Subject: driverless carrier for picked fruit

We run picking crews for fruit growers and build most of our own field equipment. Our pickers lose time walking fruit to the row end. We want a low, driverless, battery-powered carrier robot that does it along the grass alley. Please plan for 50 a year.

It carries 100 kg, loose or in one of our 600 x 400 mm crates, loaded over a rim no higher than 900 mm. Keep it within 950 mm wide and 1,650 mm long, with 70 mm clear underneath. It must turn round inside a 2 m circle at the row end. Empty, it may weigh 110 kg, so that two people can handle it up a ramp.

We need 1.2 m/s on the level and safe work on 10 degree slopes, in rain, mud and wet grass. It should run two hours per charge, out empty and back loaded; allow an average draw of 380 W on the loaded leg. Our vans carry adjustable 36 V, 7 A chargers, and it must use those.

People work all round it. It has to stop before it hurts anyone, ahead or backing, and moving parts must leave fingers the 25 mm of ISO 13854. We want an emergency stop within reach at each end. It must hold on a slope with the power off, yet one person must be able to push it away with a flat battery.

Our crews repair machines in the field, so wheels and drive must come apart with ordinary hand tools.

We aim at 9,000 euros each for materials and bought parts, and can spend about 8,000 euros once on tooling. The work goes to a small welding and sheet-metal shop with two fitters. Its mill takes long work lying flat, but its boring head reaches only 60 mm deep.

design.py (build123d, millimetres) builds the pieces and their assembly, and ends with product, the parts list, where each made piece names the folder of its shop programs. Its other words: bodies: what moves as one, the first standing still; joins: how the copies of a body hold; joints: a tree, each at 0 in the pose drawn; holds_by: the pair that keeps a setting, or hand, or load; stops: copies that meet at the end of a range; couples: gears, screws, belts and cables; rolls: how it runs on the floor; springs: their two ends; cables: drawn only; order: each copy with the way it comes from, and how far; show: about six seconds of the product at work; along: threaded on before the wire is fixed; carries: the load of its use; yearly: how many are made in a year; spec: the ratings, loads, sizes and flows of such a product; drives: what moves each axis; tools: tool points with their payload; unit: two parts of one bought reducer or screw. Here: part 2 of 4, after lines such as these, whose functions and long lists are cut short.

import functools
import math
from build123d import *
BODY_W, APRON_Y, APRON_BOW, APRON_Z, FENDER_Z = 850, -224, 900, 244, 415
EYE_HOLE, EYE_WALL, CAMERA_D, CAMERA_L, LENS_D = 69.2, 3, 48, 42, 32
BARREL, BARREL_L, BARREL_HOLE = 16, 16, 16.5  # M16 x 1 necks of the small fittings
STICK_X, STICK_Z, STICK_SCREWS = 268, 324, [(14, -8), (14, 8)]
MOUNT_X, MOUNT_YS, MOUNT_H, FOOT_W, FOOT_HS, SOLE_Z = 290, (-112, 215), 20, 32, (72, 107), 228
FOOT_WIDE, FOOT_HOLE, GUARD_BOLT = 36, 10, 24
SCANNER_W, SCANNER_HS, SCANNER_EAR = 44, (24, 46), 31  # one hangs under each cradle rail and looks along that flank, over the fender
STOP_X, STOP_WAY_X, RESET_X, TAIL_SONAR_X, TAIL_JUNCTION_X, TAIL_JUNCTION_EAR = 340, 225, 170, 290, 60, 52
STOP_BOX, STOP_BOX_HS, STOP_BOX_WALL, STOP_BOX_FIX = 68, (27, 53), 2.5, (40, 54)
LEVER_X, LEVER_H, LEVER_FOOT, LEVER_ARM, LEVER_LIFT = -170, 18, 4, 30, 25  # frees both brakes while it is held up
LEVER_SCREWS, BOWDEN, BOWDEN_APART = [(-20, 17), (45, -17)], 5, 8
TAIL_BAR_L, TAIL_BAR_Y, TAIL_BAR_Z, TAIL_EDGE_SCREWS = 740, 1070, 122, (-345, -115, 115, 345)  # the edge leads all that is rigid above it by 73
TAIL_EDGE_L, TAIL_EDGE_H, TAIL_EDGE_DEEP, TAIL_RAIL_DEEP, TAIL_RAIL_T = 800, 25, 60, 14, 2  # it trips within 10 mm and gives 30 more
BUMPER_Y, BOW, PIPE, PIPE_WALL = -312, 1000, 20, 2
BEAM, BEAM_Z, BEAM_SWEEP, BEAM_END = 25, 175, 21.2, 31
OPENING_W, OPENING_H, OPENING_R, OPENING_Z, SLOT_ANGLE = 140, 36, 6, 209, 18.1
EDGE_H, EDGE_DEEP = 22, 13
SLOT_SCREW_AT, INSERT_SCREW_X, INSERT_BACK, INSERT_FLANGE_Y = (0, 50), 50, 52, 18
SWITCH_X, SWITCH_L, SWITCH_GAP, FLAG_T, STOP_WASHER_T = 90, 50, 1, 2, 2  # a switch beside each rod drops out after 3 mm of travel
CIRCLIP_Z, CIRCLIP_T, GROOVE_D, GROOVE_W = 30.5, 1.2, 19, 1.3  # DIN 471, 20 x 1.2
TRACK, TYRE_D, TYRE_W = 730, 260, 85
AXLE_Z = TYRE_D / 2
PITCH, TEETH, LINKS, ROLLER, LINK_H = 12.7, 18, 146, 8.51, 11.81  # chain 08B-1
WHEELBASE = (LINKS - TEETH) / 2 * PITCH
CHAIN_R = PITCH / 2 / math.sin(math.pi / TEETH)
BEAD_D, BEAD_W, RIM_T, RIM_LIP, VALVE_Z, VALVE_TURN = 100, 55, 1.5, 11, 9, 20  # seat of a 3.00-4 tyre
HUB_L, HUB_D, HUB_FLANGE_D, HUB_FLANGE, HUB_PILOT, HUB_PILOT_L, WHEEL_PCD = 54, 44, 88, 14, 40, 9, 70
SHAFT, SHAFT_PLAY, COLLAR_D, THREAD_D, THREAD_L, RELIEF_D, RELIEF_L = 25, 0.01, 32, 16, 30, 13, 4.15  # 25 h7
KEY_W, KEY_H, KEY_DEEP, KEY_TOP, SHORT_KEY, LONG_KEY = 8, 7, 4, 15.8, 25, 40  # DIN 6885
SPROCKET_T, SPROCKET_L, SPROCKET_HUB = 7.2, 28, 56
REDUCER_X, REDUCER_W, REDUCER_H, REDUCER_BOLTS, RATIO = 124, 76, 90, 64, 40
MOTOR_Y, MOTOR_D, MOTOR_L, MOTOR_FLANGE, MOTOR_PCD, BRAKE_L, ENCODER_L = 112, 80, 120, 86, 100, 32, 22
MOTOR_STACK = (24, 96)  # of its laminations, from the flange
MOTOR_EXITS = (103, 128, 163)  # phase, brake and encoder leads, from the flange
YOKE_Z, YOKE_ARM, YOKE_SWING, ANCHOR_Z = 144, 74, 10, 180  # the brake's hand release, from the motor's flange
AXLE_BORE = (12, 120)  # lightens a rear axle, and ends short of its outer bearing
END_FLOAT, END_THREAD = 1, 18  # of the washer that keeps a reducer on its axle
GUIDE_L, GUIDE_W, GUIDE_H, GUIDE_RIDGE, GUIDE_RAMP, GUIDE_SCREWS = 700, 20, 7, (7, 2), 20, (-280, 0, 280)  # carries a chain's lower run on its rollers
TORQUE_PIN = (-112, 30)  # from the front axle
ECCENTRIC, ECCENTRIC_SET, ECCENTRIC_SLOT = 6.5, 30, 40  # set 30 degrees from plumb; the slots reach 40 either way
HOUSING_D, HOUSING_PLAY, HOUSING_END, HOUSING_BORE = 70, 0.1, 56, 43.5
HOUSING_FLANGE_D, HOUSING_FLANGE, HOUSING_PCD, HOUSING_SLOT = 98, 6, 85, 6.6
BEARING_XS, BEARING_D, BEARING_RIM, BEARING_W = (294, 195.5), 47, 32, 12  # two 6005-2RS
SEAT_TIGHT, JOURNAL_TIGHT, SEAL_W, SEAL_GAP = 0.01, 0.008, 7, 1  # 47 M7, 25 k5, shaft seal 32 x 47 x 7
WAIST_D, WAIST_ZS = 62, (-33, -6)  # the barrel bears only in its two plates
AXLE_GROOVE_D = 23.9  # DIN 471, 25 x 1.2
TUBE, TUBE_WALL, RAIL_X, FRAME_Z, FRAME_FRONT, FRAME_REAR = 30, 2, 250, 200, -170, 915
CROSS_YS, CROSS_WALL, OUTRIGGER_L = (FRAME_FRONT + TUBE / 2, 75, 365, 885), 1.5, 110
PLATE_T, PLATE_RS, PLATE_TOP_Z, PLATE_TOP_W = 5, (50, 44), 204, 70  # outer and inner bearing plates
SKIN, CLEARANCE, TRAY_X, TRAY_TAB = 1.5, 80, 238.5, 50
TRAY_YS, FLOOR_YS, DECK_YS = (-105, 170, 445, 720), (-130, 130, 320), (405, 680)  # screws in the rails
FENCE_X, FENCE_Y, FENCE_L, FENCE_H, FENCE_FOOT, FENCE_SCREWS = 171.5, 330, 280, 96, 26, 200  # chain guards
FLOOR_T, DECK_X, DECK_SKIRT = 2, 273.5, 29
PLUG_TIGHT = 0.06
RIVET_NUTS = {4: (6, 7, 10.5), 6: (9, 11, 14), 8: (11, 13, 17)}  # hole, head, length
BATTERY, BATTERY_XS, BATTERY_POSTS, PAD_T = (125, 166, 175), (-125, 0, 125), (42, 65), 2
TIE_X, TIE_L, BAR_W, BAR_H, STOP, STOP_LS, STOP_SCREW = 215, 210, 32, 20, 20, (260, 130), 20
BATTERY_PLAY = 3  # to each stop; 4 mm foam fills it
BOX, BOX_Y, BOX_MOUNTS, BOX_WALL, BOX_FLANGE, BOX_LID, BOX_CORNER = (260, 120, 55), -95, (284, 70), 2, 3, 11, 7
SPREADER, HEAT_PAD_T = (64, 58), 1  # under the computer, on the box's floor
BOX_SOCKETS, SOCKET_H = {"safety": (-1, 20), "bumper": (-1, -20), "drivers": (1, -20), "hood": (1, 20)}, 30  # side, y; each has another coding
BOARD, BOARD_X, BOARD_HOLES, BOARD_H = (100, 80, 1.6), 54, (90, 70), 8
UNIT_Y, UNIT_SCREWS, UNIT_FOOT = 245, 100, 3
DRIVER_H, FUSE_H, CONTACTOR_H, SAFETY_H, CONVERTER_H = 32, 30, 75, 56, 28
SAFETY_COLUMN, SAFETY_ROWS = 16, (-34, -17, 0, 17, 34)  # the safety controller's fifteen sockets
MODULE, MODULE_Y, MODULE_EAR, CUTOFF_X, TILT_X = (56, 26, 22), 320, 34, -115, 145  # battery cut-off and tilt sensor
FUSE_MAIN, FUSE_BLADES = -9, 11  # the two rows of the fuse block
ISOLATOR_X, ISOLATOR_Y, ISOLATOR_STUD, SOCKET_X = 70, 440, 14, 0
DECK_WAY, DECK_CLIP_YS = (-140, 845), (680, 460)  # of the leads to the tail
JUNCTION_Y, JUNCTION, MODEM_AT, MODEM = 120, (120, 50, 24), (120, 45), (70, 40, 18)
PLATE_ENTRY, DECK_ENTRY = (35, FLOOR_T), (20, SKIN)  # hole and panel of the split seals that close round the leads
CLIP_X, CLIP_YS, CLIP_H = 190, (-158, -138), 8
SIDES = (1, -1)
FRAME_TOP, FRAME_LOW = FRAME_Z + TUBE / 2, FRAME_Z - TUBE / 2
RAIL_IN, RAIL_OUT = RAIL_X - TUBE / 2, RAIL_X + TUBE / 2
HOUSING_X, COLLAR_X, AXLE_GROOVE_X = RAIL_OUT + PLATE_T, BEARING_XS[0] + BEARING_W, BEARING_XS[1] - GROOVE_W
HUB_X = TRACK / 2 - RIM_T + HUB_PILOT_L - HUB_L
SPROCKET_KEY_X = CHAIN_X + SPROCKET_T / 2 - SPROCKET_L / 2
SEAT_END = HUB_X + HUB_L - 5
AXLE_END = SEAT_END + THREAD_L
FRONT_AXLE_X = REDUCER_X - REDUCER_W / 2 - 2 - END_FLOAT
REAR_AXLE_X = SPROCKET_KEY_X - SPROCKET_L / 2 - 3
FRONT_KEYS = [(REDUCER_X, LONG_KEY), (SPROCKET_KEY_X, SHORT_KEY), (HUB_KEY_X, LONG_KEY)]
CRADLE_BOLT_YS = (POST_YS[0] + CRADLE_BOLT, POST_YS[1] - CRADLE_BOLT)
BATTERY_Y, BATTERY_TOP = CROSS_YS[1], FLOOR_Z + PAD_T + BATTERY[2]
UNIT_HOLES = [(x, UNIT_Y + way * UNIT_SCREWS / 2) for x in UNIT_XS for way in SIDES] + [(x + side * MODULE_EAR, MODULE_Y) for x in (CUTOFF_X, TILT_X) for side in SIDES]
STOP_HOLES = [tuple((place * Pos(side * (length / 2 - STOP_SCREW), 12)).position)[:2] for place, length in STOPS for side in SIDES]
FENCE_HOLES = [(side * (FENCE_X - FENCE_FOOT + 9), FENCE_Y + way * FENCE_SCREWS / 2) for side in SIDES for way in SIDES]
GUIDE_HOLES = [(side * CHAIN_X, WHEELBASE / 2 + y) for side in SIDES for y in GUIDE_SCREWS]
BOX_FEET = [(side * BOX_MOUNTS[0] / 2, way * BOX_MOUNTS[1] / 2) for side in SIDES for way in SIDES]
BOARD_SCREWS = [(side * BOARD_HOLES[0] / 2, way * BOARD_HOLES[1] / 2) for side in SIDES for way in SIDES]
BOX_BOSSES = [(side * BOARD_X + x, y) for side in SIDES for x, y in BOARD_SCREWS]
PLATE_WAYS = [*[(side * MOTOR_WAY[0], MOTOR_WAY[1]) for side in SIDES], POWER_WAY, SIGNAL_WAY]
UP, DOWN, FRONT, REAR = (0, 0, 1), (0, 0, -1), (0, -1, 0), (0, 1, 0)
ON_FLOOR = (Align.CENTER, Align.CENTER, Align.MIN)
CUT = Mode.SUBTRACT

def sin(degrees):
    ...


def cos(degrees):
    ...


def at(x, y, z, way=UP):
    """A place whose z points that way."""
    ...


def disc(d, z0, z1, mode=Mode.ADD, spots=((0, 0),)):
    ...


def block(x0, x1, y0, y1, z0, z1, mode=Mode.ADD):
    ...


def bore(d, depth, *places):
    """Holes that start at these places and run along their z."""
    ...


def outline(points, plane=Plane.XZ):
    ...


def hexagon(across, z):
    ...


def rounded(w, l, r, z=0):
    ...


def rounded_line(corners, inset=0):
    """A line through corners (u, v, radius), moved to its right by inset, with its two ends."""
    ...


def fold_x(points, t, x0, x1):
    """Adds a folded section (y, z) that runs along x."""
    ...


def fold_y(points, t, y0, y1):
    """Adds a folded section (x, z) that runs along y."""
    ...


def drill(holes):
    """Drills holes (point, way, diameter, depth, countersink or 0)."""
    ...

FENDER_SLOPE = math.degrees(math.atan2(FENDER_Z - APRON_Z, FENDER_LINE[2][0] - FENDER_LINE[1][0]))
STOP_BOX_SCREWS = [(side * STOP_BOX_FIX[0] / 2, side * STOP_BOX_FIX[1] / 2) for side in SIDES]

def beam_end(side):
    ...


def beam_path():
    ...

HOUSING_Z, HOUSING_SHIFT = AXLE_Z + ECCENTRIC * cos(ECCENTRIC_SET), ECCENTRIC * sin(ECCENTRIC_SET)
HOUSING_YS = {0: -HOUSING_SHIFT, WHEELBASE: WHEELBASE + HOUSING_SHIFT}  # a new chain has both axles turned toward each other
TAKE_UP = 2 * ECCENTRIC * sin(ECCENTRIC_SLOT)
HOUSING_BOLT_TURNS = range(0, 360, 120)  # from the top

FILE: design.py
def make_bumper_horn():
    """About its nose, at the height of the beam; its top laps the side rail."""
    top, rail = PLATE_TOP_Z - BEAM_Z, FRAME_LOW - BEAM_Z
    with BuildPart() as horn:
        extrude(outline([(0, -BEAM / 2), (10, -BEAM / 2), (16, rail), (16, top), (-18, top), (-18, rail), (0, rail)], Plane.XY), PLATE_T)
    return horn.part


def make_torque_lug():
    """About its pin; the straight edge is welded to the front member."""
    back, top = CROSS_YS[0] + TUBE / 2 - TORQUE_PIN[0], PLATE_TOP_Z - AXLE_Z - TORQUE_PIN[1]
    with BuildPart() as lug:
        extrude(outline([(back, top), (back, -15), (15, -15), (15, 15), (back + 20, top)], Plane.XY), PLATE_T)
        fillet(lug.edges().filter_by(Axis.Z).sort_by(Axis.X)[2:], 8)
        disc(9, 0, PLATE_T, CUT)
    return lug.part


def make_mount_tab():
    with BuildPart() as tab:
        block(RAIL_OUT - MOUNT_X, 16, -18, 18, 0, PLATE_T)
        fillet(tab.edges().filter_by(Axis.Z).group_by(Axis.X)[-1], 12)
        disc(8, 0, PLATE_T, CUT)
    return tab.part


def make_belly_tray():
    """Closes the running gear from below. Its walls rise between the bearing plates, and tabs lie under the rails."""
    t, high = SKIN, FRAME_LOW - CLEARANCE
    front, rear, inner = FRAME_FRONT + 2, CROSS_YS[3], TRAY_X - SKIN
    with BuildPart() as tray:
        fold_x([(front + t, high - 2 * t), (front + t, t), (rear - t, t), (rear - t, high - 2 * t)], t, t - inner, inner - t)
        fold_y([(-inner, high - 3 * t), (-inner, t), (inner, t), (inner, high - 3 * t)], t, front + 2 * t, rear - 2 * t)
        with BuildSketch(Plane.YZ):  # slots for the axle housings
            with Locations(*[(y, HOUSING_Z - CLEARANCE + high / 2) for y in HOUSING_YS.values()]):
                SlotCenterToCenter(high, HOUSING_D + 5, rotation=90)
        extrude(amount=TRAY_X, both=True, mode=CUT)
        for y in TRAY_YS:
            fold_y([(inner, high - 10), (inner, high), (RAIL_OUT - 1, high)], t, y - TRAY_TAB / 2, y + TRAY_TAB / 2)
            fold_y([(1 - RAIL_OUT, high), (-inner, high), (-inner, high - 10)], t, y - TRAY_TAB / 2, y + TRAY_TAB / 2)
        disc(7.5, high - t, high, CUT, [(side * RAIL_X, y) for side in SIDES for y in TRAY_YS])
        disc(4.5, 0, t, CUT, FENCE_HOLES)
        disc(3.6, 0, t, CUT, GUIDE_HOLES)
        disc(10, 0, t, CUT, [(0, y) for y in (front + 40, (front + rear) / 2, rear - 40)])  # drains
    return tray.part


def make_chain_guard():
    with BuildPart() as guard:
        fold_y([(-FENCE_FOOT, SKIN), (-SKIN, SKIN), (-SKIN, FENCE_H)], SKIN, -FENCE_L / 2, FENCE_L / 2)
        disc(5.4, 0, SKIN, CUT, [(x - FENCE_X, y - FENCE_Y) for x, y in FENCE_HOLES[:2]])
    return guard.part


def make_equipment_plate():
    rear = CROSS_YS[2] + TUBE / 2
    with BuildPart() as plate:
        block(-RAIL_OUT + 1, RAIL_OUT - 1, FRAME_FRONT, rear, 0, FLOOR_T)
        fillet(plate.edges().filter_by(Axis.Z), 8)
        disc(7, 0, FLOOR_T, CUT, [(side * RAIL_X, y) for side in SIDES for y in FLOOR_YS] + [(side * TIE_X, BATTERY_Y) for side in SIDES])
        disc(6.6, 0, FLOOR_T, CUT, [(x, BOX_Y + y) for x, y in BOX_FEET])
        disc(5.4, 0, FLOOR_T, CUT, UNIT_HOLES + STOP_HOLES)
        disc(PLATE_ENTRY[0], 0, FLOOR_T, CUT, PLATE_WAYS)
    return plate.part


def make_rear_deck():
    t, low, front, rear = SKIN, SKIN - DECK_SKIRT, CROSS_YS[2] + TUBE / 2 + 1, FRAME_REAR + 8
    with BuildPart() as deck:
        fold_y([(-DECK_X, low), (-DECK_X, t), (DECK_X, t), (DECK_X, low)], t, front, rear - 2 * t)
        fold_x([(rear - 20, t), (rear, t), (rear, low)], t, 2 * t - DECK_X, DECK_X - 2 * t)
        disc(7, 0, t, CUT, [(side * RAIL_X, y) for side in SIDES for y in DECK_YS])
        disc(FOOT_HOLE, 0, t, CUT, [(side * RAIL_X, y) for side in SIDES for y in CRADLE_BOLT_YS])
        disc(22.3, 0, t, CUT, [(ISOLATOR_X, ISOLATOR_Y)])  # for a 22 mm panel device, IEC 60947-5-1
        disc(DECK_ENTRY[0], 0, t, CUT, [DECK_WAY])
        disc(BARREL_HOLE, 0, t, CUT, [(SOCKET_X, ISOLATOR_Y)])
    return deck.part


# ================================================================ axles, wheels and drive
def axle_profile(inner_end):
    """Radius and place along the axle, measured from the robot's middle."""
    r, journal, collar, thread = (SHAFT - SHAFT_PLAY) / 2, (SHAFT + JOURNAL_TIGHT) / 2, COLLAR_D / 2, THREAD_D / 2
    return [(r - 1, inner_end), (r, inner_end + 1), (r, AXLE_GROOVE_X), (AXLE_GROOVE_D / 2, AXLE_GROOVE_X), (AXLE_GROOVE_D / 2, BEARING_XS[1]), (journal, BEARING_XS[1]),
            (journal, COLLAR_X), (collar - 0.5, COLLAR_X), (collar, COLLAR_X + 0.8), (collar, HUB_X), (r, HUB_X),
            (r, SEAT_END - 1), (r - 1, SEAT_END), (RELIEF_D / 2, SEAT_END), (RELIEF_D / 2, SEAT_END + RELIEF_L), (thread, SEAT_END + RELIEF_L),
            (thread, AXLE_END - 1.5), (thread - 1.5, AXLE_END)]


def axle(inner_end, keys):
    """z = 0 is the collar's face that bears on the outer bearing; a circlip lies behind the inner one."""
    with BuildPart() as shaft:
        revolve(outline([(r, x - COLLAR_X) for r, x in [(0, inner_end), *axle_profile(inner_end), (0, AXLE_END)]]), Axis.Z)
        with BuildSketch(Plane.YZ.offset(SHAFT / 2 - KEY_DEEP)):
            for x, length in keys:
                with Locations((0, x - COLLAR_X)):
                    SlotOverall(length, KEY_W, rotation=90)
        extrude(amount=KEY_H, mode=CUT)
    return shaft.part


def make_front_axle():
    with BuildPart() as shaft:
        add(axle(FRONT_AXLE_X, FRONT_KEYS))
        bore(8, END_THREAD, Pos(0, 0, FRONT_AXLE_X - COLLAR_X))
        bore(6.8, END_THREAD + 5, Pos(0, 0, FRONT_AXLE_X - COLLAR_X))
    return shaft.part


def make_rear_axle():
    with BuildPart() as shaft:
        add(axle(REAR_AXLE_X, FRONT_KEYS[1:]))
        bore(*AXLE_BORE, Pos(0, 0, REAR_AXLE_X - COLLAR_X))
    return shaft.part


HOUSING_ENDS = BEARING_XS[1] - HOUSING_X, COLLAR_X + SEAL_GAP + SEAL_W - HOUSING_X
HOUSING_SHOULDERS = BEARING_XS[1] + BEARING_W - HOUSING_X, BEARING_XS[0] - HOUSING_X
BARREL_START, SEAT_R = RAIL_IN - PLATE_T - 2 - HOUSING_X, (BEARING_D - SEAT_TIGHT) / 2
BARREL_PROFILE = [(HOUSING_D / 2 - 0.5, BARREL_START), (HOUSING_D / 2, BARREL_START + 1), (HOUSING_D / 2, 0), (HOUSING_FLANGE_D / 2, 0), (HOUSING_FLANGE_D / 2, HOUSING_FLANGE)]
WAIST_PROFILE = [(HOUSING_D / 2, WAIST_ZS[0]), (WAIST_D / 2, WAIST_ZS[0] + 5), (WAIST_D / 2, WAIST_ZS[1] - 2), (HOUSING_D / 2, WAIST_ZS[1])]
END_PROFILES = [[(HOUSING_END / 2 - 1, end), (HOUSING_END / 2, end + way), (HOUSING_END / 2, root)] for end, way, root in zip(HOUSING_ENDS, SIDES, (BARREL_START, HOUSING_FLANGE))]
SEAT_PROFILES = [[(SEAT_R + 0.4, end), (SEAT_R, end + way), (SEAT_R, shoulder), (HOUSING_BORE / 2, shoulder)] for end, way, shoulder in zip(HOUSING_ENDS, SIDES, HOUSING_SHOULDERS)]
SPANNER_HOLE = (-ECCENTRIC, HOUSING_END / 2, 17), FRONT, 5, 3, 0  # for a hook spanner


def make_axle_housing():
    """About its barrel; z = 0 is the flange's seat on the outer plate, and the axle lies toward -x."""
    with BuildPart() as housing:
        revolve(outline([(0, BARREL_START), *BARREL_PROFILE, (0, HOUSING_FLANGE)]), Axis.Z)
        to_axle, axle_line = Pos(-ECCENTRIC, 0), Axis((-ECCENTRIC, 0, 0), UP)
        revolve(to_axle * outline([(0, HOUSING_ENDS[0]), *END_PROFILES[0], *END_PROFILES[1][::-1], (0, HOUSING_ENDS[1])]), axle_line)
        revolve(to_axle * outline([(0, HOUSING_ENDS[0]), *SEAT_PROFILES[0], *SEAT_PROFILES[1][::-1], (0, HOUSING_ENDS[1])]), axle_line, mode=CUT)
        revolve(outline(WAIST_PROFILE), Axis.Z, mode=CUT)
        with BuildSketch():
            for turn in HOUSING_BOLT_TURNS:
                with BuildLine(mode=Mode.PRIVATE) as arc:
                    CenterArc((0, 0), HOUSING_PCD / 2, turn - ECCENTRIC_SLOT, 2 * ECCENTRIC_SLOT)
                SlotArc(arc.edge(), HOUSING_SLOT)
        extrude(amount=HOUSING_FLANGE, mode=CUT)
        drill([SPANNER_HOLE])
        point, way, d, depth, _ = SPANNER_HOLE
        with Locations(at(*point, way) * Pos(0, 0, depth)):
            Cone(d / 2, 0, 0.3 * d, align=ON_FLOOR, mode=CUT)
    return housing.part


WHEEL_SCREWS, RIM_SCREWS = [[(WHEEL_PCD / 2 * cos(a), WHEEL_PCD / 2 * sin(a)) for a in range(first, 360, 90)] for first in (45, 0)]
RIM_NUT_ROOM = 13  # the rim's own nuts lie sunk in the hub, out of a spanner's reach
HUB_FACE = HUB_L - HUB_PILOT_L
HUB_PROFILE = [(HUB_D / 2 - 1, 0), (HUB_D / 2, 1), (HUB_D / 2, HUB_FACE - HUB_FLANGE), (HUB_FLANGE_D / 2, HUB_FACE - HUB_FLANGE),
               (HUB_FLANGE_D / 2, HUB_FACE), (HUB_PILOT / 2 - 0.1, HUB_FACE), (HUB_PILOT / 2 - 0.1, HUB_L - 1), (HUB_PILOT / 2 - 1.1, HUB_L)]
HUB_BORE, LEAD_IN = SHAFT + 0.02, 0.8


def make_wheel_hub():
    r = HUB_BORE / 2
    with BuildPart() as hub:
        revolve(outline([(r, LEAD_IN), (r + LEAD_IN, 0), *HUB_PROFILE, (r, HUB_L)]), Axis.Z)
        block(0, KEY_TOP, -KEY_W / 2, KEY_W / 2, 0, HUB_L, CUT)
        disc(8, HUB_FACE - HUB_FLANGE, HUB_FACE, CUT, WHEEL_SCREWS)
        disc(RIM_NUT_ROOM, HUB_FACE - HUB_FLANGE, HUB_FACE, CUT, RIM_SCREWS)
    return hub.part


RIM_LINE = [(HUB_PILOT / 2, RIM_T, 0), (BEAD_D / 2 - RIM_T, RIM_T, 3), (BEAD_D / 2 - RIM_T, BEAD_W / 2 + RIM_T, 4), (BEAD_D / 2 + RIM_LIP, BEAD_W / 2 + RIM_T + 1, 0)]
RIM_HOLES = [((x, y, 0), UP, d, RIM_T + 1, 0) for spots, d in ((WHEEL_SCREWS, 9), (RIM_SCREWS, 6.6)) for x, y in spots]
VALVE_WAY = Vector(cos(VALVE_TURN), sin(VALVE_TURN))
VALVE_HOLE = VALVE_WAY * BEAD_D / 2 + (0, 0, VALVE_Z), -VALVE_WAY, 10, RIM_T + 1, 0


def make_inner_rim_half():
    (inside, a, b), (outside, c, d) = rounded_line(RIM_LINE), rounded_line(RIM_LINE, RIM_T)
    with BuildPart() as rim:
        with BuildSketch(Plane.XZ):
            with BuildLine():
                add([inside, outside])
                Line(a, c)
                Line(b, d)
            make_face()
        revolve(axis=Axis.Z)
        drill(RIM_HOLES)
    return rim.part


def make_rim_half():
    """The outer half has the valve's hole. Four screws of their own hold the halves together, so a wheel comes off its hub closed."""
    with BuildPart() as rim:
        add(make_inner_rim_half())
        drill([VALVE_HOLE])
    return rim.part


REDUCER_SCREWS = [(u * REDUCER_BOLTS / 2, v * REDUCER_BOLTS / 2) for u in SIDES for v in SIDES]


def make_torque_arm():
    edge, tip = REDUCER_BOLTS / 2 + 12, TORQUE_PIN[0] - 15
    with BuildPart() as arm:
        extrude(outline([(edge, -edge), (edge, edge), (tip, edge), (tip, edge - 26), (-edge, edge - 44), (-edge, -edge)], Plane.XY), PLATE_T)
        fillet(arm.edges().filter_by(Axis.Z), 10)
        with BuildSketch():
            with Locations((TORQUE_PIN[0] + HOUSING_SHIFT, TORQUE_PIN[1])):  # the arm follows the axle as the chain is taken up
                SlotCenterToCenter(TAKE_UP, 9)
        extrude(amount=PLATE_T, mode=CUT)
        disc(64, 0, PLATE_T, CUT)
        disc(9, 0, PLATE_T, CUT, REDUCER_SCREWS)
    return arm.part


GUIDE_PILOTS = [((x, 0, 0), UP, 2.3, GUIDE_H + 1, 0) for x in GUIDE_SCREWS]


def make_chain_guide():
    """Along x. The ridge stands between the link plates, and runs out at both ends."""
    (wide, high), end = GUIDE_RIDGE, GUIDE_L / 2
    with BuildPart() as guide:
        Box(GUIDE_L, GUIDE_W, GUIDE_H - high, align=ON_FLOOR)
        extrude(outline([(-end, GUIDE_H - high), (end, GUIDE_H - high), (end - GUIDE_RAMP, GUIDE_H), (GUIDE_RAMP - end, GUIDE_H)]), wide / 2, both=True)
        drill(GUIDE_PILOTS)
    return guide.part


# ================================================================ battery holders and control board
def make_battery_pad():
    with BuildPart() as pad:
        extrude(rounded(3 * BATTERY[0] - 4, BATTERY[1] - 2, 5), PAD_T)
    return pad.part


def make_clamp_pad():
    with BuildPart() as pad:
        extrude(rounded(3 * BATTERY[0], BAR_W - 8, 3), PAD_T)
    return pad.part


def make_battery_clamp():
    t = FLOOR_T
    with BuildPart() as bar:
        fold_x([(t - BAR_W / 2, BAR_H), (t - BAR_W / 2, t), (BAR_W / 2 - t, t), (BAR_W / 2 - t, BAR_H)], t, -TIE_X - 13, TIE_X + 13)
        disc(7, 0, t, CUT, [(side * TIE_X, 0) for side in SIDES])
    return bar.part


STOP_WALL = 2


def stop_drilled(length):
    return [((side * (length / 2 - STOP_SCREW), 12, STOP_WALL), DOWN, 4.5, STOP_WALL + 1, 0) for side in SIDES]


def battery_stop(length):
    with BuildPart() as stop:
        extrude(outline([(0, 0), (STOP, 0), (STOP, STOP_WALL), (STOP_WALL, STOP_WALL), (STOP_WALL, STOP), (0, STOP)], Plane.YZ), length / 2, both=True)
        drill(stop_drilled(length))
    return stop.part


def make_long_battery_stop():
    return battery_stop(STOP_LS[0])


def make_short_battery_stop():
    return battery_stop(STOP_LS[1])


def make_control_board():
    with BuildPart() as board:
        extrude(rounded(*BOARD[:2], 3), BOARD[2])
        disc(3.2, 0, BOARD[2], CUT, BOARD_SCREWS)
    return board.part


# ================================================================ bought: fasteners
def shank(d, length):
    revolve(outline([(0, 0), (d / 2, 0), (d / 2, 0.5 - length), (d / 2 - 0.5, -length), (0, -length)]), Axis.Z)


def make_cap_screw(d, length):
    head, key = {3: (5.5, 2.5), 6: (10, 5), 8: (13, 6)}[d]
    with BuildPart() as screw:
        disc(head, 0, d)
        shank(d, length)
        extrude(hexagon(key, d), -0.55 * d, mode=CUT)
    return screw.part


def make_button_screw(d, length):
    head, high, key = {3: (5.7, 1.65, 2), 4: (7.6, 2.2, 2.5), 6: (10.5, 3.3, 4), 8: (14, 4.4, 5)}[d]
    with BuildPart() as screw:
        revolve(outline([(0, 0), (head / 2, 0), (head / 2, 0.15 * high), (0.43 * head, 0.5 * high), (0.24 * head, high), (0, high)]), Axis.Z)
        shank(d, length)
        extrude(hexagon(key, high), -0.6 * high, mode=CUT)
    return screw.part


def make_flange_bolt(d, length):
    across, high, flange = {6: (10, 6.6, 14.2), 8: (13, 8.1, 18)}[d]
    with BuildPart() as bolt:
        disc(flange, 0, 0.2 * high)
        extrude(hexagon(across, 0), high)
        shank(d, length)
    return bolt.part


def make_flange_nut(d):
    across, flange = {6: (10, 14.2), 8: (13, 17.9)}[d]
    with BuildPart() as nut:
        disc(flange, 0, 0.15 * d)
        extrude(hexagon(across, 0), d)
        disc(d, 0, d, CUT)
    return nut.part


def make_wheel_nut():
    with BuildPart() as nut:
        disc(34.5, 0, 2.4)
        extrude(hexagon(24, 0), 14.8)
        disc(22, 14.8, 19.1)  # holds the nylon ring
        disc(THREAD_D, 0, 19.1, CUT)
    return nut.part


def make_nut(d, across, high):
    with BuildPart() as nut:
        extrude(hexagon(across, 0), high)
        disc(d, 0, high, CUT)
    return nut.part


def make_lock_nut(d, across, high):
    with BuildPart() as nut:
        extrude(hexagon(across, 0), 0.6 * high)
        disc(0.9 * across, 0, high)  # holds the nylon ring
        disc(d, 0, high, CUT)
    return nut.part


def make_circlip(groove, wide, lug, gap):
    inner, plier = groove / 2, 2
    across = (gap + lug) / 2
    with BuildPart() as clip:
        with BuildSketch() as flat:
            with Locations((0, 0.2 * wide)):
                Circle(inner + 0.8 * wide)
            with Locations(*[(side * across, -0.6 * inner) for side in SIDES]):
                Rectangle(lug, inner + lug, align=(Align.CENTER, Align.MAX))
            Circle(inner + lug, mode=Mode.INTERSECT)
            Circle(inner, mode=CUT)
            Rectangle(gap, inner + 2 * lug, align=(Align.CENTER, Align.MAX), mode=CUT)
            fillet(flat.vertices(), 0.15 * wide)
        extrude(amount=CIRCLIP_T)
        disc(plier, 0, CIRCLIP_T, CUT, [(side * across, -math.sqrt((inner + lug - plier) ** 2 - across ** 2)) for side in SIDES])
    return clip.part


def make_ring(hole, d, z0, z1):
    with BuildPart() as ring:
        disc(d, z0, z1)
        disc(hole, z0, z1, CUT)
    return ring.part


def make_set_screw():
    with BuildPart() as screw:
        shank(6, 12)
        extrude(hexagon(3, 0), -4, mode=CUT)
    return screw.part


def make_tie_rod():
    with BuildPart() as rod:
        shank(6, TIE_L)
    return rod.part


def make_tapping_screw(d, length):
    head, high = {2.9: (5.5, 2.4), 4.2: (8, 3.5)}[d]
    with BuildPart() as screw:
        revolve(outline([(0, high), (0.325 * head, high), (head / 2, 0.57 * high), (head / 2, 0), (d / 2, 0), (d / 2, 0.8 * d - length), (0.1 * d, -length), (0, -length)]), Axis.Z)
        block(-head / 4, head / 4, -0.4, 0.4, 0.43 * high, high, CUT)
        block(-0.4, 0.4, -head / 4, head / 4, 0.43 * high, high, CUT)
    return screw.part

def make_rivet_nut(thread):
    """Countersunk, as set in a tube's wall."""
    hole, head, length = RIVET_NUTS[thread]
    with BuildPart() as nut:
        revolve(outline([(thread / 2 + 0.35, 0), (head / 2, 0), (hole / 2, (hole - head) / 2), (hole / 2, -length), (thread / 2, -length),
                         (thread / 2, -5), (thread / 2 + 0.35, -5)]), Axis.Z)
    return nut.part


def make_clinch_nut():
    with BuildPart() as nut:
        revolve(outline([(2, -0.9), (2.7, -0.9), (2.7, 0), (3.95, 0), (3.95, 2), (2, 2)]), Axis.Z)
    return nut.part


def make_key(length):
    with BuildPart() as key:
        with BuildSketch():
            SlotOverall(length, KEY_W)
        extrude(amount=KEY_H)
    return key.part


def make_tube_plug(size, wall):
    with BuildPart() as plug:
        extrude(rounded(size, size, 2 * wall), 4)
        chamfer(plug.edges().group_by(Axis.Z)[-1], 1.5)
        extrude(rounded(size - 2 * wall + PLUG_TIGHT, size - 2 * wall + PLUG_TIGHT, wall), -13)
        extrude(rounded(size - 8, size - 8, 1), -13, mode=CUT)
    return plug.part


def make_pipe_plug():
    with BuildPart() as plug:
        disc(PIPE - 2, 0.2, 3)
        disc(PIPE - 2 * PIPE_WALL + PLUG_TIGHT, -8, 0.2)
    return plug.part


def make_rubber_mount():
    with BuildPart() as mount:
        revolve(outline([(0, 0), (12.5, 0), (12.5, 2), (11.5, MOUNT_H / 2), (12.5, MOUNT_H - 2), (12.5, MOUNT_H), (0, MOUNT_H)]), Axis.Z)
        shank(6, 18)
        disc(6, MOUNT_H - 8, MOUNT_H, CUT)
    return mount.part


def make_grommet(hole, lead, panel, lip=2):
    with BuildPart() as grommet:
        disc(hole + 2 * lip, 0, 2)
        disc(hole + 2 * lip, -panel - 2, -panel)
        fillet(grommet.edges(), 0.8)
        disc(hole, -panel, 0)
        disc(lead, -panel - 2, 2, CUT)
        fillet(grommet.edges().filter_by(GeomType.CIRCLE).filter_by(lambda e: abs(e.radius - lead / 2) < 0.01), 0.4)
    return grommet.part


def make_flanged_bush(hole, lead, panel, lip):
    """Has no lip below, so it drops into its hole and is cemented there."""
    with BuildPart() as bush:
        disc(hole + 2 * lip, 0, 2)
        fillet(bush.edges().group_by(Axis.Z)[-1], 0.8)
        disc(hole, -panel, 0)
        disc(lead, -panel, 2, CUT)
    return bush.part


def make_entry(hole, panel, leads):
    """It opens along a slit to go round leads that have their plugs on. The slit is drawn shut"""
    with BuildPart() as seal:
        disc(hole + 4, 0, 2)
        disc(hole + 4, -panel - 2, -panel)
        fillet(seal.edges(), 0.8)
        disc(hole, -panel, 0)
        for x, y, d in leads:
            disc(d, -panel - 2, 2, CUT, [(x, y)])
    return seal.part


def make_stop_pad(length):
    """As squeezed between a stop and the batteries."""
    with BuildPart() as pad:
        block(-length / 2, length / 2, -BATTERY_PLAY, 0, STOP - 15, STOP)
    return pad.part


def make_cable_clip():
    with BuildPart() as clip:
        block(-9, 9, -9, 9, 0, 2)
        block(-5.5, 5.5, -5, 5, 2, CLIP_H + 5.5)
        bore(6, 18, at(0, -9, CLIP_H, REAR))
        block(-2, 2, -5, 5, CLIP_H, CLIP_H + 6, CUT)
    return clip.part


def make_gland():
    d, across, cap, high = 20, 24, 25, 28
    with BuildPart() as gland:
        extrude(hexagon(across, 0), 3.5)
        revolve(outline([(0, -8), (d / 2, -8), (d / 2, 5.5), (cap / 2, 5.5), (cap / 2, high - 6), (cap / 2 - 3, high), (0, high)]), Axis.Z)
        disc(6, -8, high, CUT)  # as closed on its lead
    return gland.part


# ================================================================ bought: running gear
def make_tyre():
    middle, tall, tread = (TYRE_D + BEAD_D) / 4, (TYRE_D - BEAD_D) / 4, 7
    with BuildPart() as tyre:
        with BuildSketch(Plane.XZ):
            with Locations((middle, 0)):
                RectangleRounded(2 * tall, TYRE_W, 30)
            with Locations((BEAD_D / 2 + 8, 0)):
                Rectangle(16, BEAD_W)
            with Locations((middle, 0)):
                RectangleRounded(2 * (tall - tread), TYRE_W - 10, 32, mode=CUT)
            with Locations((BEAD_D / 2 + 8, 0)):
                Rectangle(20, BEAD_W - 26, mode=CUT)  # open between the beads
            with Locations(*[(BEAD_D / 2 + 4, way * BEAD_W) for way in SIDES]):
                Rectangle(16, BEAD_W, mode=CUT)  # room for the rim's lips
        revolve(axis=Axis.Z)
        with BuildPart(mode=Mode.PRIVATE) as groove:  # between two lugs
            extrude(outline([(TYRE_D / 2 - 4, 3), (TYRE_D / 2 - 4, 16), (TYRE_D / 2 - 11, 31), (TYRE_D / 2 - 25, 41), (TYRE_D / 2 - 25, 46), (TYRE_D / 2 + 2, 46), (TYRE_D / 2 + 2, 3)]), 6, both=True)
        add([Rot(0, 0, 10 * k + 5) * Rot(180 * (k % 2), 0, 0) * groove.part for k in range(36)], mode=CUT)
    return tyre.part


def make_inner_tube():
    middle, tall, wide, valve = (TYRE_D + BEAD_D) / 4, (TYRE_D - BEAD_D) / 4 - 7.3, TYRE_W - 10.6, BEAD_D / 2 - 10
    with BuildPart() as tube:
        with Locations(at(valve - 4, 0, VALVE_Z, (1, 0, 0))):
            Cylinder(4, 25, align=ON_FLOOR)
        disc(7, VALVE_Z, 35, spots=[(valve, 0)])
        revolve(Plane.XZ * Pos(middle, 0) * rounded(2 * tall, wide, 32), Axis.Z)
        revolve(Plane.XZ * Pos(middle, 0) * rounded(2 * tall - 3, wide - 3, 30.5), Axis.Z, mode=CUT)
    return tube.part


def make_bearing_outer_ring():
    with BuildPart() as ring:
        disc(BEARING_D, 0, BEARING_W)
        chamfer(ring.edges().filter_by(GeomType.CIRCLE), 0.3)
        disc(BEARING_RIM + 0.1, 0, BEARING_W, CUT)
    return ring.part


def make_bearing_inner_ring():
    return make_ring(SHAFT, BEARING_RIM, 0, BEARING_W)


def make_axle_seal():
    """z = 0 is its outer face; the lips are drawn as they sit on the axle's collar."""
    r, outside = COLLAR_D / 2, BEARING_D / 2
    with BuildPart() as seal:
        revolve(outline([(outside - 0.5, 0), (outside, 0.7), (outside, SEAL_W - 0.7), (outside - 0.5, SEAL_W), (outside - 2, SEAL_W), (outside - 2, 2), (r + 2.2, 2), (r + 2.2, SEAL_W - 0.5),
                         (r + 1.5, SEAL_W - 0.5), (r, 5), (r + 1.4, 2), (r, 0.7), (r, 0.3), (r + 1.5, 0)]), Axis.Z)
    return seal.part


SET_SCREW_Z = SPROCKET_L / 2  # from the teeth's middle


def make_sprocket():
    tip, seat = CHAIN_R + 2.5, 0.505 * ROLLER
    with BuildPart() as sprocket:
        revolve(outline([(0, -SPROCKET_T / 2), (tip - 6, -SPROCKET_T / 2), (tip, -2), (tip, 2), (tip - 6, SPROCKET_T / 2), (SPROCKET_HUB / 2 - 1, SPROCKET_T / 2),
                         (SPROCKET_HUB / 2 - 1, SPROCKET_L - SPROCKET_T / 2), (0, SPROCKET_L - SPROCKET_T / 2)]), Axis.Z)
        with BuildSketch(mode=Mode.PRIVATE) as gap:
            with Locations((CHAIN_R, 0)):
                Circle(seat)
            add(outline([(CHAIN_R - 1.5, 4), (CHAIN_R - 1.5, -4), (tip + 1, -6), (tip + 1, 6)], Plane.XY))
        with BuildSketch():
            with PolarLocations(0, TEETH):
                add(gap.sketch)
        extrude(amount=SPROCKET_T / 2, both=True, mode=CUT)
        disc(SHAFT, -SPROCKET_L, SPROCKET_L, CUT)
        block(0, KEY_TOP, -KEY_W / 2, KEY_W / 2, -SPROCKET_L, SPROCKET_L, CUT)
        bore(6, SPROCKET_HUB, at(0, 0, SET_SCREW_Z, (1, 0, 0)))
    return sprocket.part


def chain_places():
    """The middle of each link, from the top of the front sprocket round the loop."""
    run, wrap = (LINKS - TEETH) // 2, TEETH // 2
    half = [Vector(k * PITCH, CHAIN_R) for k in range(run)] + [Vector(WHEELBASE + CHAIN_R * sin(k * 180 / wrap), CHAIN_R * cos(k * 180 / wrap)) for k in range(wrap)]
    pins = half + [Vector(WHEELBASE, 0) - p for p in half]
    return [Location((p + q) / 2, (0, 0, math.degrees(math.atan2(q.Y - p.Y, q.X - p.X)))) for p, q in zip(pins, pins[1:] + pins[:1])]


def link_plates(inside, outside):
    with BuildPart() as plates:
        with BuildSketch(Plane.XY.offset(inside / 2), Plane.XY.offset(-outside / 2)):
            SlotCenterToCenter(PITCH, LINK_H)
        extrude(amount=(outside - inside) / 2)
    return plates.part


LINK_PINS = [(way * PITCH / 2, 0) for way in SIDES]


def make_chain():
    with BuildPart() as inner:
        add(link_plates(7.75, 11.3))
        disc(ROLLER, -7.75 / 2, 7.75 / 2, spots=LINK_PINS)
        disc(4.53, -6, 6, CUT, LINK_PINS)
    with BuildPart() as outer:
        add(link_plates(11.4, 14.5))
        disc(4.45, -8.5, 8.5, spots=LINK_PINS)
    return Part([(outer if k % 2 else inner).solid().moved(place) for k, place in enumerate(chain_places())])


MOTOR_SCREWS = [(MOTOR_PCD / 2 * cos(a), MOTOR_PCD / 2 * sin(a)) for a in range(45, 360, 90)]
TO_MOTOR = at(0, MOTOR_Y, 0, REAR) * Rot(0, 0, 180)  # from the reducer's middle; the motor's y points up


def reducer_output_form(play):
    half = SPROCKET_KEY_X - SPROCKET_L / 2 - REDUCER_X  # it bears on the sprocket's hub
    with BuildPart() as form:
        disc(38 + play, -REDUCER_W / 2 - 2, half)
        revolve(outline([(0, 12 - play), (26 + play, 12 - play), (36 + play, 19), (36 + play, 26 + play), (0, 26 + play)]), Axis.Z)  # bevel wheel
    return form.part


def reducer_input_form(play):
    with BuildPart() as form:
        revolve(outline([(0, -4), (12 + play / 2, -4), (12 + play / 2, -38 + play), (30 + play, -38 + play), (30 + play, -58 - play), (12 + play / 2, -58 - play),
                         (12 + play / 2, -74), (17.5 + play, -74), (17.5 + play, -76), (10.8 + play, -85.5 - play), (0, -85.5 - play)]), Axis.Z)  # sleeve, planet stage, bevel pinion
    return form.part


def make_reducer_case():
    with BuildPart() as case:
        Box(REDUCER_W, REDUCER_H, REDUCER_H)
        chamfer(case.edges().filter_by(Axis.X), 4)
        add(TO_MOTOR * make_ring(20, REDUCER_W - 2, REDUCER_H / 2 - MOTOR_Y - 1, -10))
        extrude(TO_MOTOR * rounded(MOTOR_FLANGE, MOTOR_FLANGE, 6), -14)
        add(at(0, 0, 0, (1, 0, 0)) * reducer_output_form(0.1), mode=CUT)
        add(TO_MOTOR * reducer_input_form(0.1), mode=CUT)
        bore(60, 4.5, TO_MOTOR * Pos(0, 0, -4.5))
        bore(6, 14, *[TO_MOTOR * Pos(x, y, -14) for x, y in MOTOR_SCREWS])
        bore(8, 14, *[at(side * REDUCER_W / 2, y, z, (-side, 0, 0)) for side in SIDES for y, z in REDUCER_SCREWS])
    return case.part


def make_reducer_output():
    with BuildPart() as shaft:
        add(reducer_output_form(0))
        disc(SHAFT + 0.02, -REDUCER_W, REDUCER_W, CUT)
        block(0, KEY_TOP, -KEY_W / 2, KEY_W / 2, -REDUCER_W, REDUCER_W, CUT)
    return shaft.part


def motor_shaft_end():
    """14 mm with a flat."""
    with BuildPart() as end:
        disc(14, -30, 0)
        block(6, 8, -7, 7, -30, -4, CUT)
    return end.part


def make_reducer_input():
    with BuildPart() as shaft:
        add(reducer_input_form(0))
        add(motor_shaft_end(), mode=CUT)
    return shaft.part


def make_motor_housing():
    with BuildPart() as housing:
        extrude(rounded(MOTOR_FLANGE, MOTOR_FLANGE, 6), 8)
        disc(60, -3, 0)
        disc(MOTOR_D, 8, MOTOR_L)
        for z in range(22, 92, 10):  # cooling grooves
            add(make_ring(MOTOR_D - 4, MOTOR_D + 1, z, z + 4), mode=CUT)
        block(-11, 11, 36, 46, MOTOR_EXITS[0] - 11, MOTOR_EXITS[0] + 11)  # socket for the phases and Hall sensors
        disc(72, 14, MOTOR_L - 14, CUT)
        disc(15.05, -3, MOTOR_L, CUT)
        disc(6.6, 0, 8, CUT, MOTOR_SCREWS)
    return housing.part


def make_motor_stator():
    with BuildPart() as stator:
        disc(72, *MOTOR_STACK)
        disc(66, MOTOR_STACK[0] - 8, MOTOR_STACK[1] + 8)  # winding heads
        disc(44, 0, MOTOR_L, CUT)
    return stator.part


BRAKE_END = MOTOR_L + BRAKE_L
YOKE_PINS = [at(0, way * 32, YOKE_Z, (0, way, 0)) for way in SIDES]


def make_motor_rotor():
    with BuildPart() as rotor:
        add(motor_shaft_end())
        revolve(outline([(0, 0), (7.5, 0), (7.5, 14.1), (10, 14.1), (10, MOTOR_L - 14.1), (7.5, MOTOR_L - 14.1),
                         (7.5, MOTOR_L), (5, MOTOR_L), (5, BRAKE_END + 14), (0, BRAKE_END + 14)]), Axis.Z)
        disc(43, *MOTOR_STACK)  # magnets
    return rotor.part


def make_brake_body():
    with BuildPart() as brake:
        disc(76, MOTOR_L, BRAKE_END)
        disc(60, MOTOR_L, MOTOR_L + 5.7, CUT)
        disc(19, MOTOR_L, BRAKE_END, CUT)
        block(-5, 5, 36, 41, MOTOR_EXITS[1] - 5, MOTOR_EXITS[1] + 5)  # socket
        bore(5.1, 8, *YOKE_PINS)
    return brake.part


def make_brake_yoke():
    """Swung toward the motor's tail, it lifts the armature off the disc; the brake's springs bring it back."""
    with BuildPart() as yoke:
        add(make_ring(80, 85, YOKE_Z - 5, YOKE_Z + 5))
        block(-50, -4, -50, 50, YOKE_Z - 5, YOKE_Z + 5, CUT)
        block(41, YOKE_ARM + 6, -5, 5, YOKE_Z - 1.5, YOKE_Z + 1.5)
        with Locations(*[pin * Pos(0, 0, 0.5) for pin in YOKE_PINS]):
            Cylinder(2.5, 8.5, align=ON_FLOOR)
    return yoke.part


def make_brake_anchor():
    """Takes the thrust of the release cable's sleeve."""
    with BuildPart() as anchor:
        block(27, 37, -6, 6, BRAKE_END, ANCHOR_Z)
        block(27, YOKE_ARM + 6, -6, 6, ANCHOR_Z - 3, ANCHOR_Z)
        disc(BOWDEN + 0.2, ANCHOR_Z - 3, ANCHOR_Z, CUT, [(YOKE_ARM, 0)])
    return anchor.part


def make_brake_disc():
    with BuildPart() as lining:
        disc(57, MOTOR_L + 0.1, MOTOR_L + 5.6)
        disc(18, MOTOR_L + 0.1, MOTOR_L + 14)
        disc(10, MOTOR_L, BRAKE_END, CUT)
    return lining.part


def make_encoder_case():
    with BuildPart() as case:
        disc(50, BRAKE_END, BRAKE_END + ENCODER_L)
        disc(42, BRAKE_END, BRAKE_END + ENCODER_L - 4, CUT)
        block(-5, 5, 23, 29, MOTOR_EXITS[2] - 5, MOTOR_EXITS[2] + 5)  # socket
    return case.part


def make_encoder_disc():
    with BuildPart() as code:
        disc(36, BRAKE_END + 11, BRAKE_END + 12)
        disc(16, BRAKE_END + 4, BRAKE_END + 12)
        disc(10, BRAKE_END, BRAKE_END + 14, CUT)
    return code.part


LEVER_W, LEVER_T, LEVER_PIN = 14, 12, 6
LEVER_HEEL = (LEVER_H - LEVER_FOOT - LEVER_T / 2 * cos(LEVER_LIFT)) / sin(LEVER_LIFT)  # it meets the foot at full lift


def make_release_lever_base():
    with BuildPart() as base:
        block(-28, 55, -24, 24, 0, LEVER_FOOT)
        fillet(base.edges().filter_by(Axis.Z), 6)
        for way in SIDES:
            block(-10, 10, way * (LEVER_W / 2 + 0.2), way * (LEVER_W / 2 + 4), 0, LEVER_H + 8)
        block(44, 50, -LEVER_W / 2, LEVER_W / 2, 0, LEVER_H - LEVER_T / 2)  # the lever rests here
        with Locations(at(0, 0, LEVER_H, REAR)):
            Cylinder(LEVER_PIN / 2, LEVER_W + 8)
        disc(4.5, 0, LEVER_FOOT, CUT, LEVER_SCREWS)
        disc(BOWDEN + 0.2, 0, LEVER_FOOT, CUT, [(LEVER_ARM, way * BOWDEN_APART / 2) for way in SIDES])
    return base.part


def make_release_lever():
    """About its pin."""
    t, crank, reach = LEVER_T / 2, 28, 160
    with BuildPart() as lever:
        extrude(outline([(-LEVER_HEEL, -t), (55, -t), (80, crank - t), (reach, crank - t), (reach, crank + t), (75, crank + t), (50, t), (-LEVER_HEEL, t)]), LEVER_W / 2, both=True)
        fillet(lever.edges().filter_by(Axis.Y).filter_by(lambda e: e.center().X > 0), 5)
        bore(LEVER_PIN + 0.1, LEVER_W, at(0, -LEVER_W / 2, 0, REAR))
    return lever.part


# ================================================================ bought: electrics
def make_battery():
    w, l, h = BATTERY
    with BuildPart() as battery:
        extrude(rounded(w - 2, l, 5), h - 18)
        extrude(rounded(w, l, 5, h - 18), 18)
        disc(16, h, h + 8, spots=[(side * BATTERY_POSTS[0], BATTERY_POSTS[1]) for side in SIDES])  # M5 terminals with their lugs
    return battery.part


def footed(w, h, r=3):
    """Adds a case on a foot with two screw holes."""
    extrude(rounded(w, UNIT_SCREWS + 12, 4), UNIT_FOOT)
    extrude(rounded(w, UNIT_SCREWS - 12, r), h)
    disc(4.5, 0, UNIT_FOOT, CUT, [(0, way * UNIT_SCREWS / 2) for way in SIDES])


def make_motor_driver():
    with BuildPart() as driver:
        footed(60, DRIVER_H - 8)
        for side in SIDES:  # two rows of keyed sockets
            block(side * 8, side * 22, -42, 42, 0, DRIVER_H)
        for x in (-4, 0, 4):  # fins
            block(x - 0.7, x + 0.7, -42, 42, 0, DRIVER_H - 2)
    return driver.part


def make_fuse_holder():
    with BuildPart() as holder:
        footed(40, FUSE_H - 12)
        block(FUSE_MAIN - 9, FUSE_MAIN + 9, -16, 16, 0, FUSE_H - 4)  # the main fuse under its cap
        disc(16, 0, FUSE_H, spots=[(FUSE_MAIN, way * 32) for way in SIDES])
        block(FUSE_BLADES - 5, FUSE_BLADES + 5, -18, 28, 0, FUSE_H - 2)  # two blade fuses under theirs
        disc(8, 0, FUSE_H, spots=[(FUSE_BLADES, y) for y in (-38, -26, 36)])
    return holder.part


def make_contactor():
    with BuildPart() as contactor:
        footed(44, 12)
        disc(42, 0, 45)  # coil
        extrude(rounded(40, 62, 5, 45), 18)
        disc(17, 45, CONTACTOR_H, spots=[(0, -17), (0, 17)])
        block(-19, -11, -4, 4, 45, CONTACTOR_H - 6)  # the coil's plug
    return contactor.part


def make_safety_controller():
    with BuildPart() as controller:
        footed(50, SAFETY_H - 8)
        disc(11, 0, SAFETY_H, spots=[(column * SAFETY_COLUMN, y) for column in (-1, 0, 1) for y in SAFETY_ROWS])
    return controller.part


def make_converter():
    with BuildPart() as converter:
        footed(56, CONVERTER_H - 8)
        for x in range(-24, 25, 8):  # fins
            block(x - 1, x + 1, -22, 22, 0, CONVERTER_H - 2)
        for way in SIDES:  # input and output sockets
            block(-16, 16, way * 25, way * 40, 0, CONVERTER_H)
    return converter.part


def module():
    """Adds a small potted case with an ear at each end."""
    extrude(rounded(*MODULE[:2], 3), MODULE[2])
    extrude(rounded(2 * MODULE_EAR + 12, 14, 4), UNIT_FOOT)
    disc(4.5, 0, UNIT_FOOT, CUT, [(side * MODULE_EAR, 0) for side in SIDES])


CUTOFF_SOCKETS, MODULE_TOP = {"minus": -18, "plus": 0, "out": 18}, MODULE[2] + 6


def make_battery_cutoff():
    with BuildPart() as cutoff:
        module()
        disc(11, 0, MODULE_TOP, spots=[(x, 0) for x in CUTOFF_SOCKETS.values()])
    return cutoff.part


def make_tilt_sensor():
    with BuildPart() as sensor:
        module()
        disc(11, 0, MODULE_TOP)  # socket
    return sensor.part


def make_heat_pad():
    """As squeezed."""
    with BuildPart() as pad:
        Box(*SPREADER, HEAT_PAD_T, align=ON_FLOOR)
    return pad.part


def make_computer():
    with BuildPart() as computer:
        add(make_control_board())
        extrude(rounded(*SPREADER, 2), BOX_WALL + HEAT_PAD_T - BOARD_H)  # the processor's heat spreader
        block(34, 48, 11, 29, 0, SOCKET_H - BOARD_H + 5)  # socket for the hood's loom
    return computer.part


def box_wall(side, y, out=0):
    return at(side * (BOX[0] / 2 + out), y, SOCKET_H, (side, 0, 0))


BOX_RIM, LID_SEAT, SOCKET_TAIL = BOX[2] - BOX_LID, 7, 15
LID_SCREWS = [(side * (BOX[0] / 2 - BOX_CORNER), way * (BOX[1] / 2 - BOX_CORNER)) for side in SIDES for way in SIDES]


def box_half(z0, z1, hollow):
    extrude(rounded(*BOX[:2], 6, z0), z1 - z0)
    extrude(rounded(BOX[0] - 2 * BOX_WALL, BOX[1] - 2 * BOX_WALL, 3, hollow), z1 - z0 - BOX_WALL, mode=CUT)
    disc(12, z0, z1, spots=LID_SCREWS)


def make_control_box():
    with BuildPart() as box:
        extrude(rounded(BOX_MOUNTS[0] + 24, BOX_MOUNTS[1] + 26, 8), BOX_FLANGE)
        box_half(0, BOX_RIM, BOX_WALL)
        disc(8, 0, BOARD_H, spots=BOX_BOSSES)
        disc(3, BOARD_H - 6, BOARD_H, CUT, BOX_BOSSES)
        disc(4, BOX_RIM - 12, BOX_RIM, CUT, LID_SCREWS)
        disc(6.6, 0, BOX_FLANGE, CUT, BOX_FEET)
        bore(16.2, BOX_WALL, *[box_wall(side, y, -BOX_WALL) for side, y in BOX_SOCKETS.values()])
    return box.part


def make_box_lid():
    """Its gasket lies in a groove of the rim"""
    with BuildPart() as lid:
        box_half(BOX_RIM, BOX[2], BOX_RIM)
        disc(4.5, BOX_RIM, BOX[2], CUT, LID_SCREWS)
        disc(8.5, BOX_RIM + LID_SEAT, BOX[2], CUT, LID_SCREWS)
    return lid.part


def make_box_socket():
    with BuildPart() as socket:
        disc(20, 0, 4)
        disc(16, -SOCKET_TAIL, 0)
        disc(12, -5, 4, CUT)
        disc(8.4, -5, 3.5)  # the insert; its coding is not drawn
    return socket.part


def neck(d=BARREL, length=BARREL_L):
    disc(d, -length, 0)


def make_camera():
    with BuildPart() as camera:
        disc(CAMERA_D, 0, CAMERA_L)
        fillet(camera.edges().group_by(Axis.Z)[-1], 3)
        disc(LENS_D, CAMERA_L - 4, CAMERA_L, CUT)
        neck()
    return camera.part


def make_camera_lens():
    with BuildPart() as lens:
        disc(LENS_D, CAMERA_L - 4, CAMERA_L + 4)
        fillet(lens.edges().group_by(Axis.Z)[-1], 3.5)
    return lens.part


def make_side_lamp():
    with BuildPart() as lamp:
        disc(26, 0, 54)
        fillet(lamp.edges().group_by(Axis.Z)[-1], 12)
        disc(27, 0, 8)
        neck()
    return lamp.part


def make_satellite_antenna():
    with BuildPart() as antenna:
        disc(90, 29, 57)
        fillet(antenna.edges().group_by(Axis.Z)[-1], 9)
        with PolarLocations(39, 8):
            disc(20, 30, 50)
        with Locations((0, 0, 53)):
            Sphere(13)
        disc(80, 0, 29)
        block(-10, 10, -45, 0, 0, 29)
        for side in SIDES:
            block(side * 10, side * 30, -45, -20, 6, 29, CUT)  # a recess on each side of the rib
        neck()
    return antenna.part


def make_radio_antenna():
    """A stick that stands upright on a sloping foot."""
    with BuildPart() as stick:
        disc(16, -16, FENDER_Z - STICK_Z)
        fillet(stick.edges().group_by(Axis.Z)[-1], 5)
    with BuildPart() as antenna:
        add(Rot(-FENDER_SLOPE, 0, 0) * stick.part)
        split(bisect_by=Plane.XY)
        block(-8, 19, -16, 18, 0, 2.5)
        disc(3.4, 0, 2.5, CUT, STICK_SCREWS)
    return antenna.part


def make_battery_gauge():
    with BuildPart() as gauge:
        extrude(rounded(52, 22, 2), 3)
        for side in SIDES:
            block(side * 1.5, side * 23, -8, 8, 2, 3, CUT)
        neck()
    return gauge.part


def make_panel_button(head, high):
    with BuildPart() as button:
        disc(head, 0, high)
        fillet(button.edges().group_by(Axis.Z)[-1], 1)
        disc(head - 6, high, high + 3)
        neck()
    return button.part


HALT_COLLAR, HALT_TOP, HALT_STROKE = 5, 15, 3


def make_halt_button():
    with BuildPart() as body:
        disc(19, 0, 2.5)
        disc(15, 0, HALT_COLLAR)
        neck()
        disc(9.2, -1, HALT_COLLAR, CUT)
    return body.part


def make_halt_button_head():
    with BuildPart() as head:
        disc(20, HALT_COLLAR + HALT_STROKE, HALT_TOP)
        fillet(head.edges().group_by(Axis.Z)[-1], 4)
        disc(9, HALT_STROKE - 1, HALT_TOP - 1)
    return head.part


def make_side_scanner():
    """Its head hangs downward."""
    with BuildPart() as scanner:
        extrude(rounded(SCANNER_W, SCANNER_W, 6), SCANNER_HS[0])
        disc(SCANNER_W - 8, 0, SCANNER_HS[1])  # window
        fillet(scanner.edges().group_by(Axis.Z)[-1], 4)
        extrude(rounded(16, 2 * SCANNER_EAR + 14, 4), UNIT_FOOT)
        disc(4.5, 0, UNIT_FOOT, CUT, [(0, way * SCANNER_EAR) for way in SIDES])
    return scanner.part


def make_hood_junction():
    with BuildPart() as junction:
        extrude(rounded(*JUNCTION[:2], 4), JUNCTION[2])
    return junction.part


def make_radio_modem():
    with BuildPart() as modem:
        extrude(rounded(*MODEM[:2], 4), MODEM[2])
    return modem.part


TAIL_JUNCTION_H = 20


def make_tail_junction():
    with BuildPart() as junction:
        extrude(rounded(2 * TAIL_JUNCTION_EAR - 18, 32, 3), TAIL_JUNCTION_H)
        extrude(rounded(2 * TAIL_JUNCTION_EAR + 12, 14, 4), 3)
        disc(4.5, 0, 3, CUT, [(side * TAIL_JUNCTION_EAR, 0) for side in SIDES])
    return junction.part


def make_bumper_switch():
    with BuildPart() as switch:
        shank(12, SWITCH_L)
    return switch.part


def make_bumper_junction():
    with BuildPart() as junction:
        block(-36, 36, -40, 10, 0, 20)
        block(-INSERT_SCREW_X - 7, INSERT_SCREW_X + 7, -7, 7, 0, 3)
        disc(4.5, 0, 3, CUT, [(side * INSERT_SCREW_X, 0) for side in SIDES])
    return junction.part


def make_range_finder():
    with BuildPart() as finder:
        extrude(rounded(OPENING_W - 3, OPENING_H - 3, OPENING_R - 1), 33)
        block(-56, 50, -OPENING_H / 2, 4 - OPENING_H / 2, 20, 33, CUT)
        disc(10, 30, 33, CUT, [(60, -8)])
        disc(3, 0, 8, CUT, [(-45, 0), (45, 0)])
    return finder.part


def make_range_finder_foot():
    with BuildPart() as foot:
        block(-56, 50, 1.5 - OPENING_H / 2, 4 - OPENING_H / 2, 20, 44)
    return foot.part


def make_range_finder_lamp():
    with BuildPart() as lamp:
        disc(10, 30, 38, spots=[(60, -8)])
        fillet(lamp.edges().group_by(Axis.Z)[-1], 4)
    return lamp.part


def make_ultrasonic_sensor():
    with BuildPart() as sensor:
        disc(23, 0, 3)
        disc(15, 2, 3, CUT)
        neck(18, 22)
    return sensor.part


def make_safety_edge():
    with BuildPart() as edge:
        with BuildSketch(Plane(beam_end(-1))):
            with Locations((BEAM / 2 + EDGE_DEEP / 2, 0)):
                strip = Rectangle(EDGE_DEEP, EDGE_H)
            fillet(strip.vertices().group_by(Axis.X)[-1], 9)
        sweep(path=beam_path())
    return edge.part


def make_tail_edge_rail():
    """Along x; z points away from the bar."""
    with BuildPart() as rail:
        Box(TAIL_EDGE_L, TAIL_EDGE_H, TAIL_RAIL_DEEP, align=ON_FLOOR)
        with Locations((0, 0, TAIL_RAIL_T)):
            Box(TAIL_EDGE_L, TAIL_EDGE_H - 2 * TAIL_RAIL_T, TAIL_RAIL_DEEP, align=ON_FLOOR, mode=CUT)
        disc(4.5, 0, TAIL_RAIL_T, CUT, [(x, 0) for x in TAIL_EDGE_SCREWS])
    return rail.part


def make_tail_edge():
    """Its foot snaps into the rail; the barbs and the hollow are not drawn"""
    with BuildPart() as edge:
        block(-TAIL_EDGE_L / 2, TAIL_EDGE_L / 2, -TAIL_EDGE_H / 2, TAIL_EDGE_H / 2, TAIL_RAIL_DEEP, TAIL_EDGE_DEEP)
        fillet(edge.edges().filter_by(Axis.X).group_by(Axis.Z)[-1], 11)
        with Locations((0, 0, TAIL_RAIL_DEEP / 2)):
            Box(TAIL_EDGE_L, TAIL_EDGE_H - 2 * TAIL_RAIL_T, TAIL_RAIL_DEEP / 2, align=ON_FLOOR)
    return edge.part


def stop_box_half(z0, z1, hollow):
    extrude(rounded(STOP_BOX, STOP_BOX, 5, z0), z1 - z0)
    extrude(rounded(STOP_BOX - 2 * STOP_BOX_WALL, STOP_BOX - 2 * STOP_BOX_WALL, 2.5, hollow), z1 - z0 - STOP_BOX_WALL, mode=CUT)


STOP_BOX_ENTRY = at(0, -STOP_BOX / 2, STOP_BOX_HS[0] / 2, FRONT)
STOP_HEAD_TOP = STOP_BOX_HS[1] + 39


def make_stop_box():
    with BuildPart() as base:
        stop_box_half(0, STOP_BOX_HS[0], STOP_BOX_WALL)
        disc(4.5, 0, STOP_BOX_WALL, CUT, STOP_BOX_SCREWS)
        block(-13, 13, -STOP_BOX / 2, 8 - STOP_BOX / 2, 0, STOP_BOX_HS[0])
        bore(20, 8, STOP_BOX_ENTRY * Pos(0, 0, -8))  # M20 x 1.5
    return base.part


def make_stop_button_body():
    low, top = STOP_BOX_HS
    with BuildPart() as body:
        stop_box_half(low, top, low)
        disc(6, top - 1.5, top, CUT, [(side * 27.5, way * 27.5) for side in SIDES for way in SIDES])  # the lid's captive screws
        disc(29.5, top, top + 11)
        disc(18.2, top + 5, top + 11, CUT)
        block(-15, 15, -15, 15, 12, top - STOP_BOX_WALL)  # two contact blocks
    return body.part


def make_stop_button_head():
    with BuildPart() as head:
        disc(40, STOP_HEAD_TOP - 19, STOP_HEAD_TOP)
        fillet(head.edges().group_by(Axis.Z)[-1], 9)
        disc(18, STOP_BOX_HS[1] + 10, STOP_HEAD_TOP - 19)
    return head.part


def make_isolator():
    with BuildPart() as isolator:
        disc(52, -38, 0)
        disc(22, 0, 16)
        disc(12, 4, 16, CUT)
        disc(17, 5, 8.2, CUT)  # bayonet groove and its way in
        block(-8.3, 8.3, -1.7, 1.7, 5, 16, CUT)
        disc(14, -48, -38, spots=[(side * ISOLATOR_STUD, 0) for side in SIDES])  # M8 studs with their lugs
    return isolator.part
